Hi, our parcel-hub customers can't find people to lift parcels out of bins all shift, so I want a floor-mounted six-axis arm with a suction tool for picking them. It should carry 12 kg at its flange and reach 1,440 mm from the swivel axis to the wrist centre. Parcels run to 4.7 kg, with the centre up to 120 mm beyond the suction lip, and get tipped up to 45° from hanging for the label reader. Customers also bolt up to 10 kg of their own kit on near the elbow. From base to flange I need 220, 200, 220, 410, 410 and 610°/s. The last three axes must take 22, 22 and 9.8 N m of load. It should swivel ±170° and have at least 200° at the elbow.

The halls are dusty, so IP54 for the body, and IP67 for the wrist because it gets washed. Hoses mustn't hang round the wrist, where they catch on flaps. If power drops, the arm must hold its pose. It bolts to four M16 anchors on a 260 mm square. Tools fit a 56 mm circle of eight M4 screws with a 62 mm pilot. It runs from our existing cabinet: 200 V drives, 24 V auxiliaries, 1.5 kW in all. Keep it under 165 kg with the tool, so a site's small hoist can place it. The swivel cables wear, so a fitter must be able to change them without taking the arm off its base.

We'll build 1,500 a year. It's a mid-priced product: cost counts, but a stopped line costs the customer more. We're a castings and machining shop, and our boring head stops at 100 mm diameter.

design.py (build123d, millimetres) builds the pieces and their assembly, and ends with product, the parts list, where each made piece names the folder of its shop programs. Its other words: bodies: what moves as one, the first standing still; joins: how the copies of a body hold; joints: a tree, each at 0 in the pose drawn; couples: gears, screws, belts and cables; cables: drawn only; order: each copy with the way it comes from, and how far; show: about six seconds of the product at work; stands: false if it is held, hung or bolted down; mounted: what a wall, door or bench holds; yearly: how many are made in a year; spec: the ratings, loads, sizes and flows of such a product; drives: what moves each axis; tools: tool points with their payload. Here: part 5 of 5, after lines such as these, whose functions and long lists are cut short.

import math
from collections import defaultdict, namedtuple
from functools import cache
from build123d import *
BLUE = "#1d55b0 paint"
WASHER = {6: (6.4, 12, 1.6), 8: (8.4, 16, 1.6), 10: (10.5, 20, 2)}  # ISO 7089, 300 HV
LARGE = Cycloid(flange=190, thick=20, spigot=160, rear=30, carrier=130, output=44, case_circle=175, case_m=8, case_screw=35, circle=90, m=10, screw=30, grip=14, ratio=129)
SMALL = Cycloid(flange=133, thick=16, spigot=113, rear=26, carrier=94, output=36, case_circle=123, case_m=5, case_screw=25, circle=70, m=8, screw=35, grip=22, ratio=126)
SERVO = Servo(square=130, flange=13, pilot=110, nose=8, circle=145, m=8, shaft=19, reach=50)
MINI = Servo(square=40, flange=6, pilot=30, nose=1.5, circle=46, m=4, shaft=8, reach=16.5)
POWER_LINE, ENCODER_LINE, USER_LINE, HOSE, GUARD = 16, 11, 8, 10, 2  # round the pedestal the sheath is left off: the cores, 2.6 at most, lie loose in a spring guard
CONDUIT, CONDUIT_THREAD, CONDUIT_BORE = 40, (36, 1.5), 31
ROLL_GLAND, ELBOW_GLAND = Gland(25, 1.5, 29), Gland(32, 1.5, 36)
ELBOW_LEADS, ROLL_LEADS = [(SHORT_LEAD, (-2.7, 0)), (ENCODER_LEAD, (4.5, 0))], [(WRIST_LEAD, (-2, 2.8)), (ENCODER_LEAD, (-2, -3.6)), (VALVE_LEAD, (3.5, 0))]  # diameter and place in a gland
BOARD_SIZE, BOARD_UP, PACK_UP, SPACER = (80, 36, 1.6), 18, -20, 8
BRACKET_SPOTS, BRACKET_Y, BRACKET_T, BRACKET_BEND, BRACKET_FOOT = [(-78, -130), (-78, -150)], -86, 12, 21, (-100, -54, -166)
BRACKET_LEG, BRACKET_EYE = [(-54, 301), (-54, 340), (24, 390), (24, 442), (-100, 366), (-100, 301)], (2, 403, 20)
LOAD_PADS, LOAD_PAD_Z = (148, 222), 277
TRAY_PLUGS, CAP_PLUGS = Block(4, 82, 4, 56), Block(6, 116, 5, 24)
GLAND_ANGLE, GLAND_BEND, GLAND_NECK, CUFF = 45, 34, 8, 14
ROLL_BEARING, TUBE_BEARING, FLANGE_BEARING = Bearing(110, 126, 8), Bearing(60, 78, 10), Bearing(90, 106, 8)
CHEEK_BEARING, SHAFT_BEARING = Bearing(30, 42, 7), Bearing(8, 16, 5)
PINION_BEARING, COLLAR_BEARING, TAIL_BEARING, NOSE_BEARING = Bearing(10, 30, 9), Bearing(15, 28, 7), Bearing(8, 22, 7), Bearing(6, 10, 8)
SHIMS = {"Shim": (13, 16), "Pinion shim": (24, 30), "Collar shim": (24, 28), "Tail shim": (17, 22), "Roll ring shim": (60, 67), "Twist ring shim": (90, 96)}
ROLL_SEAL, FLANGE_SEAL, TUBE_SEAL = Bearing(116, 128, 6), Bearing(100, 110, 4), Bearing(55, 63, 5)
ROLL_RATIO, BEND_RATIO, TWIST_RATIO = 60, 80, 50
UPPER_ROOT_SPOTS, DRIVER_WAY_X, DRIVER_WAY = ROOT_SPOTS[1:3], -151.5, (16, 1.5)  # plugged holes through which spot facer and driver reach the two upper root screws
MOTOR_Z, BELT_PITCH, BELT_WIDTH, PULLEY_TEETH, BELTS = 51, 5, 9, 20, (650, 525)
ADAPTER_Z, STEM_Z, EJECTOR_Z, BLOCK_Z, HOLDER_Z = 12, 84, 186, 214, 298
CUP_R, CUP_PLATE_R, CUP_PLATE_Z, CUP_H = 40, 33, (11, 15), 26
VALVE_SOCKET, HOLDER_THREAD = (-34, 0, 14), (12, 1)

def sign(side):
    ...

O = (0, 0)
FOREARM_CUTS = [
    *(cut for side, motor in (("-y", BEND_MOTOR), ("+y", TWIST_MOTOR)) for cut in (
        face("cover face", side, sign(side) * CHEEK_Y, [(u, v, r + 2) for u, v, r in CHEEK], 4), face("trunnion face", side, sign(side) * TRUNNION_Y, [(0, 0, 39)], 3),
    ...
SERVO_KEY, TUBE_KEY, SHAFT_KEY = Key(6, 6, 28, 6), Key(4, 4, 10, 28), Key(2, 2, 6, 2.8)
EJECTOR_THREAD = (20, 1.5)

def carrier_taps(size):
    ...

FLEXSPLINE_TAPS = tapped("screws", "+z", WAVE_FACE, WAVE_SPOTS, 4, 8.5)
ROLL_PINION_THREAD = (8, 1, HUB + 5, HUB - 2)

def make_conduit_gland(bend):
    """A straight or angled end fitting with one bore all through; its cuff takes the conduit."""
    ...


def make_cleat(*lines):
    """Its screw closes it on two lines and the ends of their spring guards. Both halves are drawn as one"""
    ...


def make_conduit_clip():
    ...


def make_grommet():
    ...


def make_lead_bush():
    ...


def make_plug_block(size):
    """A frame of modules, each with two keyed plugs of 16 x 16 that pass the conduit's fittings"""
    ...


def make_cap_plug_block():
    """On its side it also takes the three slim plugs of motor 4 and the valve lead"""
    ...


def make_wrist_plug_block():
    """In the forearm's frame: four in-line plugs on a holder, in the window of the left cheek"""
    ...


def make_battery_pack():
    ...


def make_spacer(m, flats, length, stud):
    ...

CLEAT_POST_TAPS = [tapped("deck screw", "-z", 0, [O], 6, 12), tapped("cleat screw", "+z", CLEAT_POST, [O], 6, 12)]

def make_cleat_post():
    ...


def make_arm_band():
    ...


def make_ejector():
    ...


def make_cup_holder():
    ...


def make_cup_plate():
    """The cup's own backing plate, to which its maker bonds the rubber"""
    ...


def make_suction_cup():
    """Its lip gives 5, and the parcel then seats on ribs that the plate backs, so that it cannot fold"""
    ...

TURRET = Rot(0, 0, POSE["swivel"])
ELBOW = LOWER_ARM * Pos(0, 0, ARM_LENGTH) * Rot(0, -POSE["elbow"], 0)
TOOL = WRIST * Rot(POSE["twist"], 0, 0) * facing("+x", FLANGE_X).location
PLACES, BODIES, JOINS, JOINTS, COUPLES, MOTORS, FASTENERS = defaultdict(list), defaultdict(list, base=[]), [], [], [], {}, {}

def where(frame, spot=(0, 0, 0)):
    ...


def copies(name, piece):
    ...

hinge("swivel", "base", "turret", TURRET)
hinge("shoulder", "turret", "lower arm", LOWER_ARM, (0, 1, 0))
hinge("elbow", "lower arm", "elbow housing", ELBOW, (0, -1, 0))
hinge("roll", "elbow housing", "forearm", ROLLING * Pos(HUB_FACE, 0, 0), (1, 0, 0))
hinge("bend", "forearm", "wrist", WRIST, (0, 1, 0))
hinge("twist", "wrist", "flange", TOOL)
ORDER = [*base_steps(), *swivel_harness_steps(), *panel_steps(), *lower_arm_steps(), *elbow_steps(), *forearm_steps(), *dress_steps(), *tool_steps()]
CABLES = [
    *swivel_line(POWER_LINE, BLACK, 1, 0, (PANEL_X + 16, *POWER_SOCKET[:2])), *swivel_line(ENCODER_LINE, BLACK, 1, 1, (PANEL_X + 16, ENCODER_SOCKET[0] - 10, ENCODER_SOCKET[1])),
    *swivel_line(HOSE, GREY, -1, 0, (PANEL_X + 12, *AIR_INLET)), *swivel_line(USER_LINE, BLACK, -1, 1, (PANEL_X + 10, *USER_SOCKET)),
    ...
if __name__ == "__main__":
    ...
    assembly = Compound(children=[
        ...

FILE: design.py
        *copies("Straight conduit gland", make_conduit_gland(0)),  # Straight conduit gland
        *copies("Angled conduit gland", make_conduit_gland(GLAND_ANGLE)),  # Angled conduit gland
        *copies("Conduit clip", make_conduit_clip()),  # Conduit clip
        *copies("Grommet", make_grommet()),  # Grommet
        *copies("Lead bush", make_lead_bush()),  # Lead bush
        *copies("Tray plug block", make_plug_block(TRAY_PLUGS)),  # Tray plug block
        *copies("Cap plug block", make_cap_plug_block()),  # Cap plug block
        *copies("Wrist plug block", make_wrist_plug_block()),  # Wrist plug block
        *copies("Power cleat", make_cleat(POWER_LINE, ENCODER_LINE)),  # Power cleat
        *copies("Service cleat", make_cleat(HOSE, USER_LINE)),  # Service cleat
        *copies("Cleat post", make_cleat_post()),  # Cleat post
        *copies("Battery pack", make_battery_pack()),  # Battery pack
        *copies("Spacer", make_spacer(3, 5.5, SPACER, 3)),  # Spacer
        *copies("Arm band", make_arm_band()),  # Arm band
        *copies("Ejector", make_ejector()),  # Ejector
        *copies("Cup holder", make_cup_holder()),  # Cup holder
        *copies("Cup plate", make_cup_plate()),  # Cup plate
        *copies("Suction cup", make_suction_cup()),  # Suction cup
    ])


def made(material, finish, *names, **more):
    return {name: {"folder": name.lower().replace(" ", "_"), "material": material, "finish": finish, **more} for name in names}


def bought(what, material, finish, grams, *threads, **more):
    return {"bought": what, "material": material, "finish": finish, "grams": grams, **({"threads": list(threads)} if threads else {}), **more}


def thread(male, d, pitch, z0, z1, spot=O):
    return {"male": male, "d": d, "pitch": pitch, "from": [*spot, z0], "to": [*spot, z1]}


def threads_of(cut):
    return [thread(False, cut.d, cut.pitch, cut.level, cut.level - sign(cut.side) * cut.depth, spot) for spot in cut.spots]


def motor_pieces(name, what, size, grams):
    end = thread(False, 6, 1, -size.reach, 16 - size.reach) if size is SERVO else thread(False, 3, 0.5, -size.reach, 6 - size.reach)
    return {f"{name} {part}": bought(what + " with 24 V brake and absolute encoder", "steel", "steel" if part == "rotor" else "black paint", share, *[end] * (part == "rotor"))
            for part, share in zip(("stator", "rotor", "brake", "encoder"), grams)}


def reducer_pieces(name, size, grams):
    what = f"cycloidal reducer, {size.flange} flange, ratio {size.ratio}, with main bearings"
    return {name + " reducer case": bought(what, "steel", "blackened steel", grams[0]), name + " reducer carrier": bought(what, "steel", "steel", grams[1], *threads_of(carrier_taps(size))),
            name + " input gear": bought(what, "steel", "steel", grams[2])}


def bearing_pieces(name, what, size, grams):
    return {f"{name} {side} ring": bought(f"{what} {size.bore} x {size.outer} x {size.width}", "bearing steel 100Cr6", "steel", grams / 2) for side in ("inner", "outer")}


WAVE_UNIT = f"strain wave reducer, flat, size 20, ratio {BEND_RATIO}, sealed, with crossed roller and input bearings"
CUP_UNIT = f"flat suction cup {2 * CUP_R} with support ribs, on a plate with M12 x 1"
ROLL_SET, TWIST_SET = (f"hypoid reducer set, lapped pinion and ring, ratio {ratio}" for ratio in (ROLL_RATIO, TWIST_RATIO))
PIECES = {
    **made("cast iron", BLUE, "Base", "Turret"),
    **made("aluminium A356", BLUE, "Connector box", "Lower arm", "Elbow housing", "Junction cap", "Roll gear case", "Forearm", "Right side cover", "Left side cover", "Wrist body"),
    **made("steel DC01", BLUE, "Connector panel", "Battery lid", "Tray lid", "Side plate"), **made("steel DC01", "#1a3690 paint", "Arm cover"),
    **made("mild steel S235", "#d9a21b paint", "Lifting bracket"), **made("steel DC01", "zinc steel", "Motor plate", "Zeroing plate"), **made("rubber NBR", "black rubber", "Cover gasket", "Panel gasket", "Lid gasket"),
    **made("aluminium 6061-T6", BLUE, "Roll motor plate", "Gear cover", "Roll retainer"), **made("aluminium 6061-T6", "aluminium", "Pulley", "Pulley cap"),
    **made("steel C45", BLUE, "Flange retainer"), **made("alloy steel 42CrMo4", "zinc steel", "Stop dog", "Stop post", "Bearing keeper"),
    **made("steel C45", "steel", "Bearing spacer", "Roll hub", "Clamp ring", "Guide tube", "Flange", "Bend trunnion", "Twist trunnion", "Input shaft", "Gear washer"),
    **made("case-hardening steel 16MnCr5", "steel", "Spur pinion", "Spur wheel", "Twist wheel", "Idler gear"), **made("FR4", "green plastic", "Backup board"),
    **made("aluminium 6061-T6", "aluminium", "Tool adapter"), **made("aluminium 6061-T6", "aluminium", "Tool stem", threads=[thread(False, *EJECTOR_THREAD, STEM_Z, STEM_Z - 15)]),
    **made("aluminium 6061-T6", "#3f7d3a paint", "Tool block"), **made("aluminium 7075-T6", "#c5d67a paint", "Tool bar"),
    **made("structural steel S355", "zinc steel", "Swivel post"), **made("steel DC01", "zinc steel", "Cleat bracket"),
    **motor_pieces("Short motor", "AC servo motor 200 V 500 W, 2.9 N m, 8.9 peak, to 5000 rpm,", SERVO, (2900, 1200, 700, 200)),
    **motor_pieces("Long motor", "AC servo motor 200 V 900 W, 5.4 N m, 14.2 peak, to 4500 rpm,", SERVO, (4500, 2000, 800, 200)),
    **motor_pieces("Wrist motor", "AC servo motor 200 V 150 W, 0.48 N m, 1.67 peak, to 6000 rpm,", MINI, (420, 130, 200, 50)),
    **reducer_pieces("Large", LARGE, (3300, 5700, 300)), **reducer_pieces("Small", SMALL, (1250, 2250, 300)),
    "Circular spline": bought(WAVE_UNIT, "steel", "steel", 290), "Flexspline": bought(WAVE_UNIT, "steel", "steel", 230, *threads_of(FLEXSPLINE_TAPS)), "Wave generator": bought(WAVE_UNIT, "steel", "steel", 80),
    "Roll pinion": bought(ROLL_SET, "steel", "steel", 42, thread(True, *ROLL_PINION_THREAD)), "Roll ring gear": bought(ROLL_SET, "steel", "steel", 560),
    "Twist pinion": bought(TWIST_SET, "steel", "steel", 70), "Twist ring gear": bought(TWIST_SET, "steel", "steel", 270),
    **bearing_pieces("Roll bearing", "crossed roller bearing", ROLL_BEARING, 150), **bearing_pieces("Flange bearing", "crossed roller bearing", FLANGE_BEARING, 120),
    **bearing_pieces("Tube bearing", "sealed ball bearing 6812,", TUBE_BEARING, 104), **bearing_pieces("Cheek bearing", "sealed ball bearing 6806,", CHEEK_BEARING, 26),
    **bearing_pieces("Pinion bearing", "angular contact ball bearing 7200 B, matched for light preload,", PINION_BEARING, 30),
    **bearing_pieces("Collar bearing", "angular contact ball bearing 7902 A,", COLLAR_BEARING, 15), **bearing_pieces("Tail bearing", "angular contact ball bearing 708 A,", TAIL_BEARING, 12),
    "Nose bearing": bought("drawn cup needle roller bearing HK 0608, 6 x 10 x 8", "bearing steel 100Cr6", "steel", 2.1),
    "Shaft bearing inner ring": {"bought": "BEARING 688"}, "Shaft bearing outer ring": {"bought": "BEARING 688"},
    **{name: bought(f"toothed belt HTD {length}-5M-{BELT_WIDTH}", "rubber CR", "black rubber", length / 30) for name, length in zip(("Bend belt", "Twist belt"), BELTS)},
    **{name: bought(f"radial lip seal {size.bore} x {size.outer} x {size.width}", "rubber NBR", "black rubber", size.bore / 5) for name, size in (("Roll seal", ROLL_SEAL), ("Flange seal", FLANGE_SEAL), ("Tube seal", TUBE_SEAL))},
    **{f"O-ring {bore}": {"bought": f"ORING {bore}x2", "material": "rubber NBR"} for bore in (44, 106, 109, 156)},
    **{name: bought(f"parallel key DIN 6885 {size.width} x {size.height} x {size.length}", "steel C45", "steel", grams) for name, size, grams in (("Motor key", SERVO_KEY, 7.5), ("Tube key", TUBE_KEY, 1.5), ("Shaft key", SHAFT_KEY, 0.2))},
    **FASTENERS, "Cover screw": {"bought": "ISO7380 M4x10", "finish": BLUE}, "Plate screw": {"bought": "ISO7380 M4x8"}, "End screw": {"bought": "ISO10642 M3x8"}, "Clip screw": {"bought": "ISO10642 M5x12"},
    "Set screw": {"bought": "ISO4026 M6x16"}, "Dowel 4": {"bought": "ISO2338 4x10"}, "Dowel 6": {"bought": "ISO2338 6x12"}, "Tool pin": {"bought": "ISO2338 4x8"},
    **{f"Washer M{m}": {"bought": f"ISO7089 M{m}", "finish": "blackened steel" if m == 6 else BLUE} for m in WASHER}, "Pinion nut": {"bought": "ISO4035 M8x1"},
    "Access plug": bought("screw plug DIN 906 M16 x 1.5", "steel", BLUE, 11, thread(True, *DRIVER_WAY, 0, -8)),
    "Lock nut": bought("slotted lock nut M58 x 1.5", "steel", "blackened steel", 95, thread(False, 58, 1.5, 8, 0)),
    "Grease plug": bought("screw plug DIN 906 M10 x 1", "steel", "zinc steel", 4, thread(True, 10, 1, 0, -8)),
    "Grease elbow": bought("long push-in swivel elbow M10 x 1 for 10 mm tube", "brass", "chrome", 55, thread(True, 10, 1, 0, -10)),
    "Air elbow": bought("push-in bulkhead swivel elbow M16 x 1 for 10 mm tube", "brass", "chrome", 50, thread(True, 16, 1, 0, -10)),
    "Stop pad": bought("buffer sleeve 20 x 27 x 23, 90 Shore A", "rubber NBR", "black rubber", 8),
    "Swivel seal": bought("axial lip seal 276 x 287 x 3.5", "rubber NBR", "black rubber", 12),
    **{name: bought(f"shim {bore} x {outer}, picked from 0.1 to 0.5 in steps of 0.02", "spring steel", "steel", round((outer ** 2 - bore ** 2) / 540, 1)) for name, (bore, outer) in SHIMS.items()},
    "Blanking plug": bought("blanking plug for 10 mm push-in fittings", "PA6", "black plastic", 2),
    "Earth lug": bought("earth ring terminal M4 for 2.5 mm2, with toothed washer", "copper", "zinc steel", 2),
    "Power socket": bought("heavy rectangular connector, size 10B, 42 contacts and earth, 250 V 10 A, with flange gasket", "aluminium", "grey paint", 190),
    "Encoder socket": bought("heavy rectangular connector, size 6B, 24 contacts 250 V 10 A, with flange gasket", "aluminium", "grey paint", 150),
    "User socket": bought("round connector M20, 17 contacts and earth, with cap", "brass", "chrome", 60, thread(True, 20, 1, 0, -10)),
    "Air fitting": bought("push-in bulkhead fitting M16 x 1 for 10 mm tube", "brass", "chrome", 30, thread(True, 16, 1, 0, -12)),
    **{name: bought(f"split cable gland M{size.m} x {size.pitch}, IP54, with slit insert for {len(leads)} leads", "PA6", "black plastic", grams, thread(True, *size[:2], 0, -8))
       for name, size, leads, grams in (("Lead gland", ROLL_GLAND, ROLL_LEADS, 14), ("Twin lead gland", ELBOW_GLAND, ELBOW_LEADS, 22))},

    "Straight conduit gland": bought("conduit fitting M36, straight", "PA6", "grey plastic", 40, thread(True, *CONDUIT_THREAD, 0, -12)),
    "Angled conduit gland": bought("conduit fitting M36, 45 degree swivel", "PA6", "grey plastic", 55, thread(True, *CONDUIT_THREAD, 0, -12)),
    "Power cleat": bought("twin cable cleat for 18 and 13", "PA6", "black plastic", 10), "Service cleat": bought("twin cable cleat for 12 and 10", "PA6", "black plastic", 13),
    "Cleat post": bought("hexagon spacer M6 x 50, tapped at both ends", "steel", "zinc steel", 52, *(threads_of(tap)[0] for tap in CLEAT_POST_TAPS)),
    "Conduit clip": bought("conduit clip 40", "PA6", "black plastic", 10), "Grommet": bought("slit grommet for a 28 hole in 2 sheet, four leads", "rubber", "black rubber", 4),
    "Lead bush": bought("push-in cable bush, oval, 27 x 13", "PA6", "black plastic", 1),
    "Wrist plug block": bought("connector holder with four keyed in-line plugs, 6 contacts 250 V 7 A", "PA6", "white plastic", 20),
    "Tray plug block": bought("modular connector frame, two tiers of keyed plugs 250 V 20 A and an air coupling", "PA6", "white plastic", 140),
    "Cap plug block": bought("modular connector frame, keyed plugs 250 V 16 A and an air coupling with two outlets", "PA6", "white plastic", 70),
    "Battery pack": bought("encoder battery 3.6 V, two primary lithium AA cells with diodes and fuse, in a holder", "ABS", "black plastic", 50),
    "Spacer": bought("hexagon spacer M3 x 8", "brass", "brass", 2, thread(True, 3, 0.5, 0, -3), thread(False, 3, 0.5, SPACER, SPACER - 6)),
    "Arm band": bought("hook-and-loop strap 40 wide", "fabric", "#d8382c fabric", 15),
    "Ejector": bought("in-line vacuum ejector 6 bar with 24 V supply and blow-off valves, vacuum switch, silencer and rotary 10 mm inlet", "aluminium", "#2a4fb4 paint", 420,
                      thread(True, *EJECTOR_THREAD, 0, -12), thread(True, *EJECTOR_THREAD, EJECTOR_Z - STEM_Z, EJECTOR_Z - STEM_Z + 10)),
    "Cup holder": bought("suction cup holder M12 x 1", "steel", "black paint", 115, thread(True, *HOLDER_THREAD, 0, -12), thread(True, *HOLDER_THREAD, HOLDER_Z - BLOCK_Z, HOLDER_Z - BLOCK_Z + 12)),
    "Cup plate": bought(CUP_UNIT, "aluminium", "black paint", 42, thread(False, *HOLDER_THREAD, 0, CUP_PLATE_Z[1])), "Suction cup": bought(CUP_UNIT, "rubber NBR", "black rubber", 24)}

product = {
    "name": "Six-axis arm for parcel picking",
    "yearly": 1500,
    "pieces": PIECES,
    "bodies": dict(BODIES),
    "joins": JOINS,
    "joints": JOINTS,
    "couples": COUPLES,
    # Rated: the motor's torque times the ratio, at 85% through a cycloidal reducer and 60 to 70% in the wrist; the elbow's is set lower. Peak: the same sum at most; the driver cuts it to what the gearing bears.
    # The twist motor also turns once with each turn of the bend, which its couple leaves out
    "drives": [{"joint": joint, "by": MOTORS[joint], "rated": rated, "peak": peak, "speed": speed, "brake": True, **({"with": "bend"} if joint == "twist" else {})}
               for joint, rated, peak, speed in (("swivel", 315, 950, 220), ("shoulder", 590, 1550, 200), ("elbow", 245, 610, 220), ("roll", 26, 65, 410), ("bend", 26, 57, 410), ("twist", 14, 35, 610))],
    "tools": [{"on": "Flange-1", "at": where(TOOL), "payload_kg": 12}],  # the arm's rating at its flange; the suction tool of 2 kg has a lower one of its own, stated with its cup
    # Rails, all but the battery's from the cabinet, whose stop button drops the contactors of the first two:
    #   200 V three-phase from six drivers: swivel and elbow 3.8 A (11 A peak), shoulder 7.1 A (17 A), roll, bend and twist 1.6 A (5.8 A) each; 2 mm2 for the shoulder, else 0.75
    #   24 V, 2.5 A from six brake outputs, a pair of 0.25 mm2 in each motor's power lead; with the 200 V and earth by power socket and 16 mm line
    #   5 V, 1 A and a serial pair from each driver's encoder input, 0.14 mm2; by encoder socket and 11 mm line
    #   3.6 V, 1 mA from the battery through the backup board to the encoder socket, and on in the encoder line
    #   24 V, 2.5 A for the user, and air at 6 bar: from the panel to the socket and the plugged port under the elbow, and through the hollow wrist to the ejector's valves and switch
    #   earth: from the power socket to a screw on the base and one on the panel, and in each motor's power lead to its frame and the casting under it
    # The cabinet has the breaker and fuses of its rails, the backup board the battery's. Each phase of the three large motors takes two contacts of the power socket.
    # The lines end at the tray's plug block, which feeds motors 1 and 2; the conduit goes on to the cap's plug block, which feeds motors 3 and 4 and the wrist's plug block for motors 5 and 6.
    "cables": CABLES,
    "order": ORDER,
    "show": [{"move": {"shoulder": 22, "elbow": 6, "bend": -3}, "seconds": 1},
             {"move": {"shoulder": 0, "elbow": 20, "bend": 33}, "seconds": 1},
             {"move": {"swivel": 100, "shoulder": 30, "elbow": 25, "bend": 8, "twist": 370}, "seconds": 1.5},
             {"move": {"swivel": 60, "shoulder": 10, "elbow": 35, "roll": 90, "bend": -20, "twist": 180}, "seconds": 1.2},
             {"move": {"swivel": 0, "shoulder": 0, "elbow": 0, "roll": 0, "bend": 0, "twist": 0}, "seconds": 1.3}],
    "spec": {"grams": 132000,
             "volts": 200, "watts": 1500,
             "ip": 54,  # the body's; the wrist is meant for IP67
             "mates": [["Flange-1", "PCD 56"], ["Base-1", "holes 260"]],
             "loads": [{"on": "Flange-1", "newtons": 118, "way": [0, 0, -1], "at": where(TOOL)},
                       {"on": "Cup holder-1", "newtons": 46, "way": [0, 0, -1], "at": where(TOOL, (0, 0, HOLDER_Z))},
                       {"on": "Elbow housing-1", "newtons": 98, "way": [0, 0, -1], "at": where(ELBOW, (LOAD_PADS[1], 0, LOAD_PAD_Z))},
                       {"on": "Lifting bracket-1", "newtons": 1400, "way": [0, 0, 1], "at": where(TURRET, (BRACKET_EYE[0], BRACKET_Y - BRACKET_T / 2, BRACKET_EYE[1] + BRACKET_EYE[2] / 2))},
                       *({"joint": joint, "newton_metres": moment} for joint, moment in (("roll", 22), ("bend", 22), ("twist", 9.8)))],
             # From the cup to the ejector; its pressure is below the atmosphere's, not above
             "flows": [{"of": "air", "bar": 0.85, "in": where(TOOL, (0, 0, HOLDER_Z + 4)), "out": where(TOOL, (0, 0, EJECTOR_Z)), "bore": 4}]},
    "stands": False,
    "mounted": ["Base-1"],
}
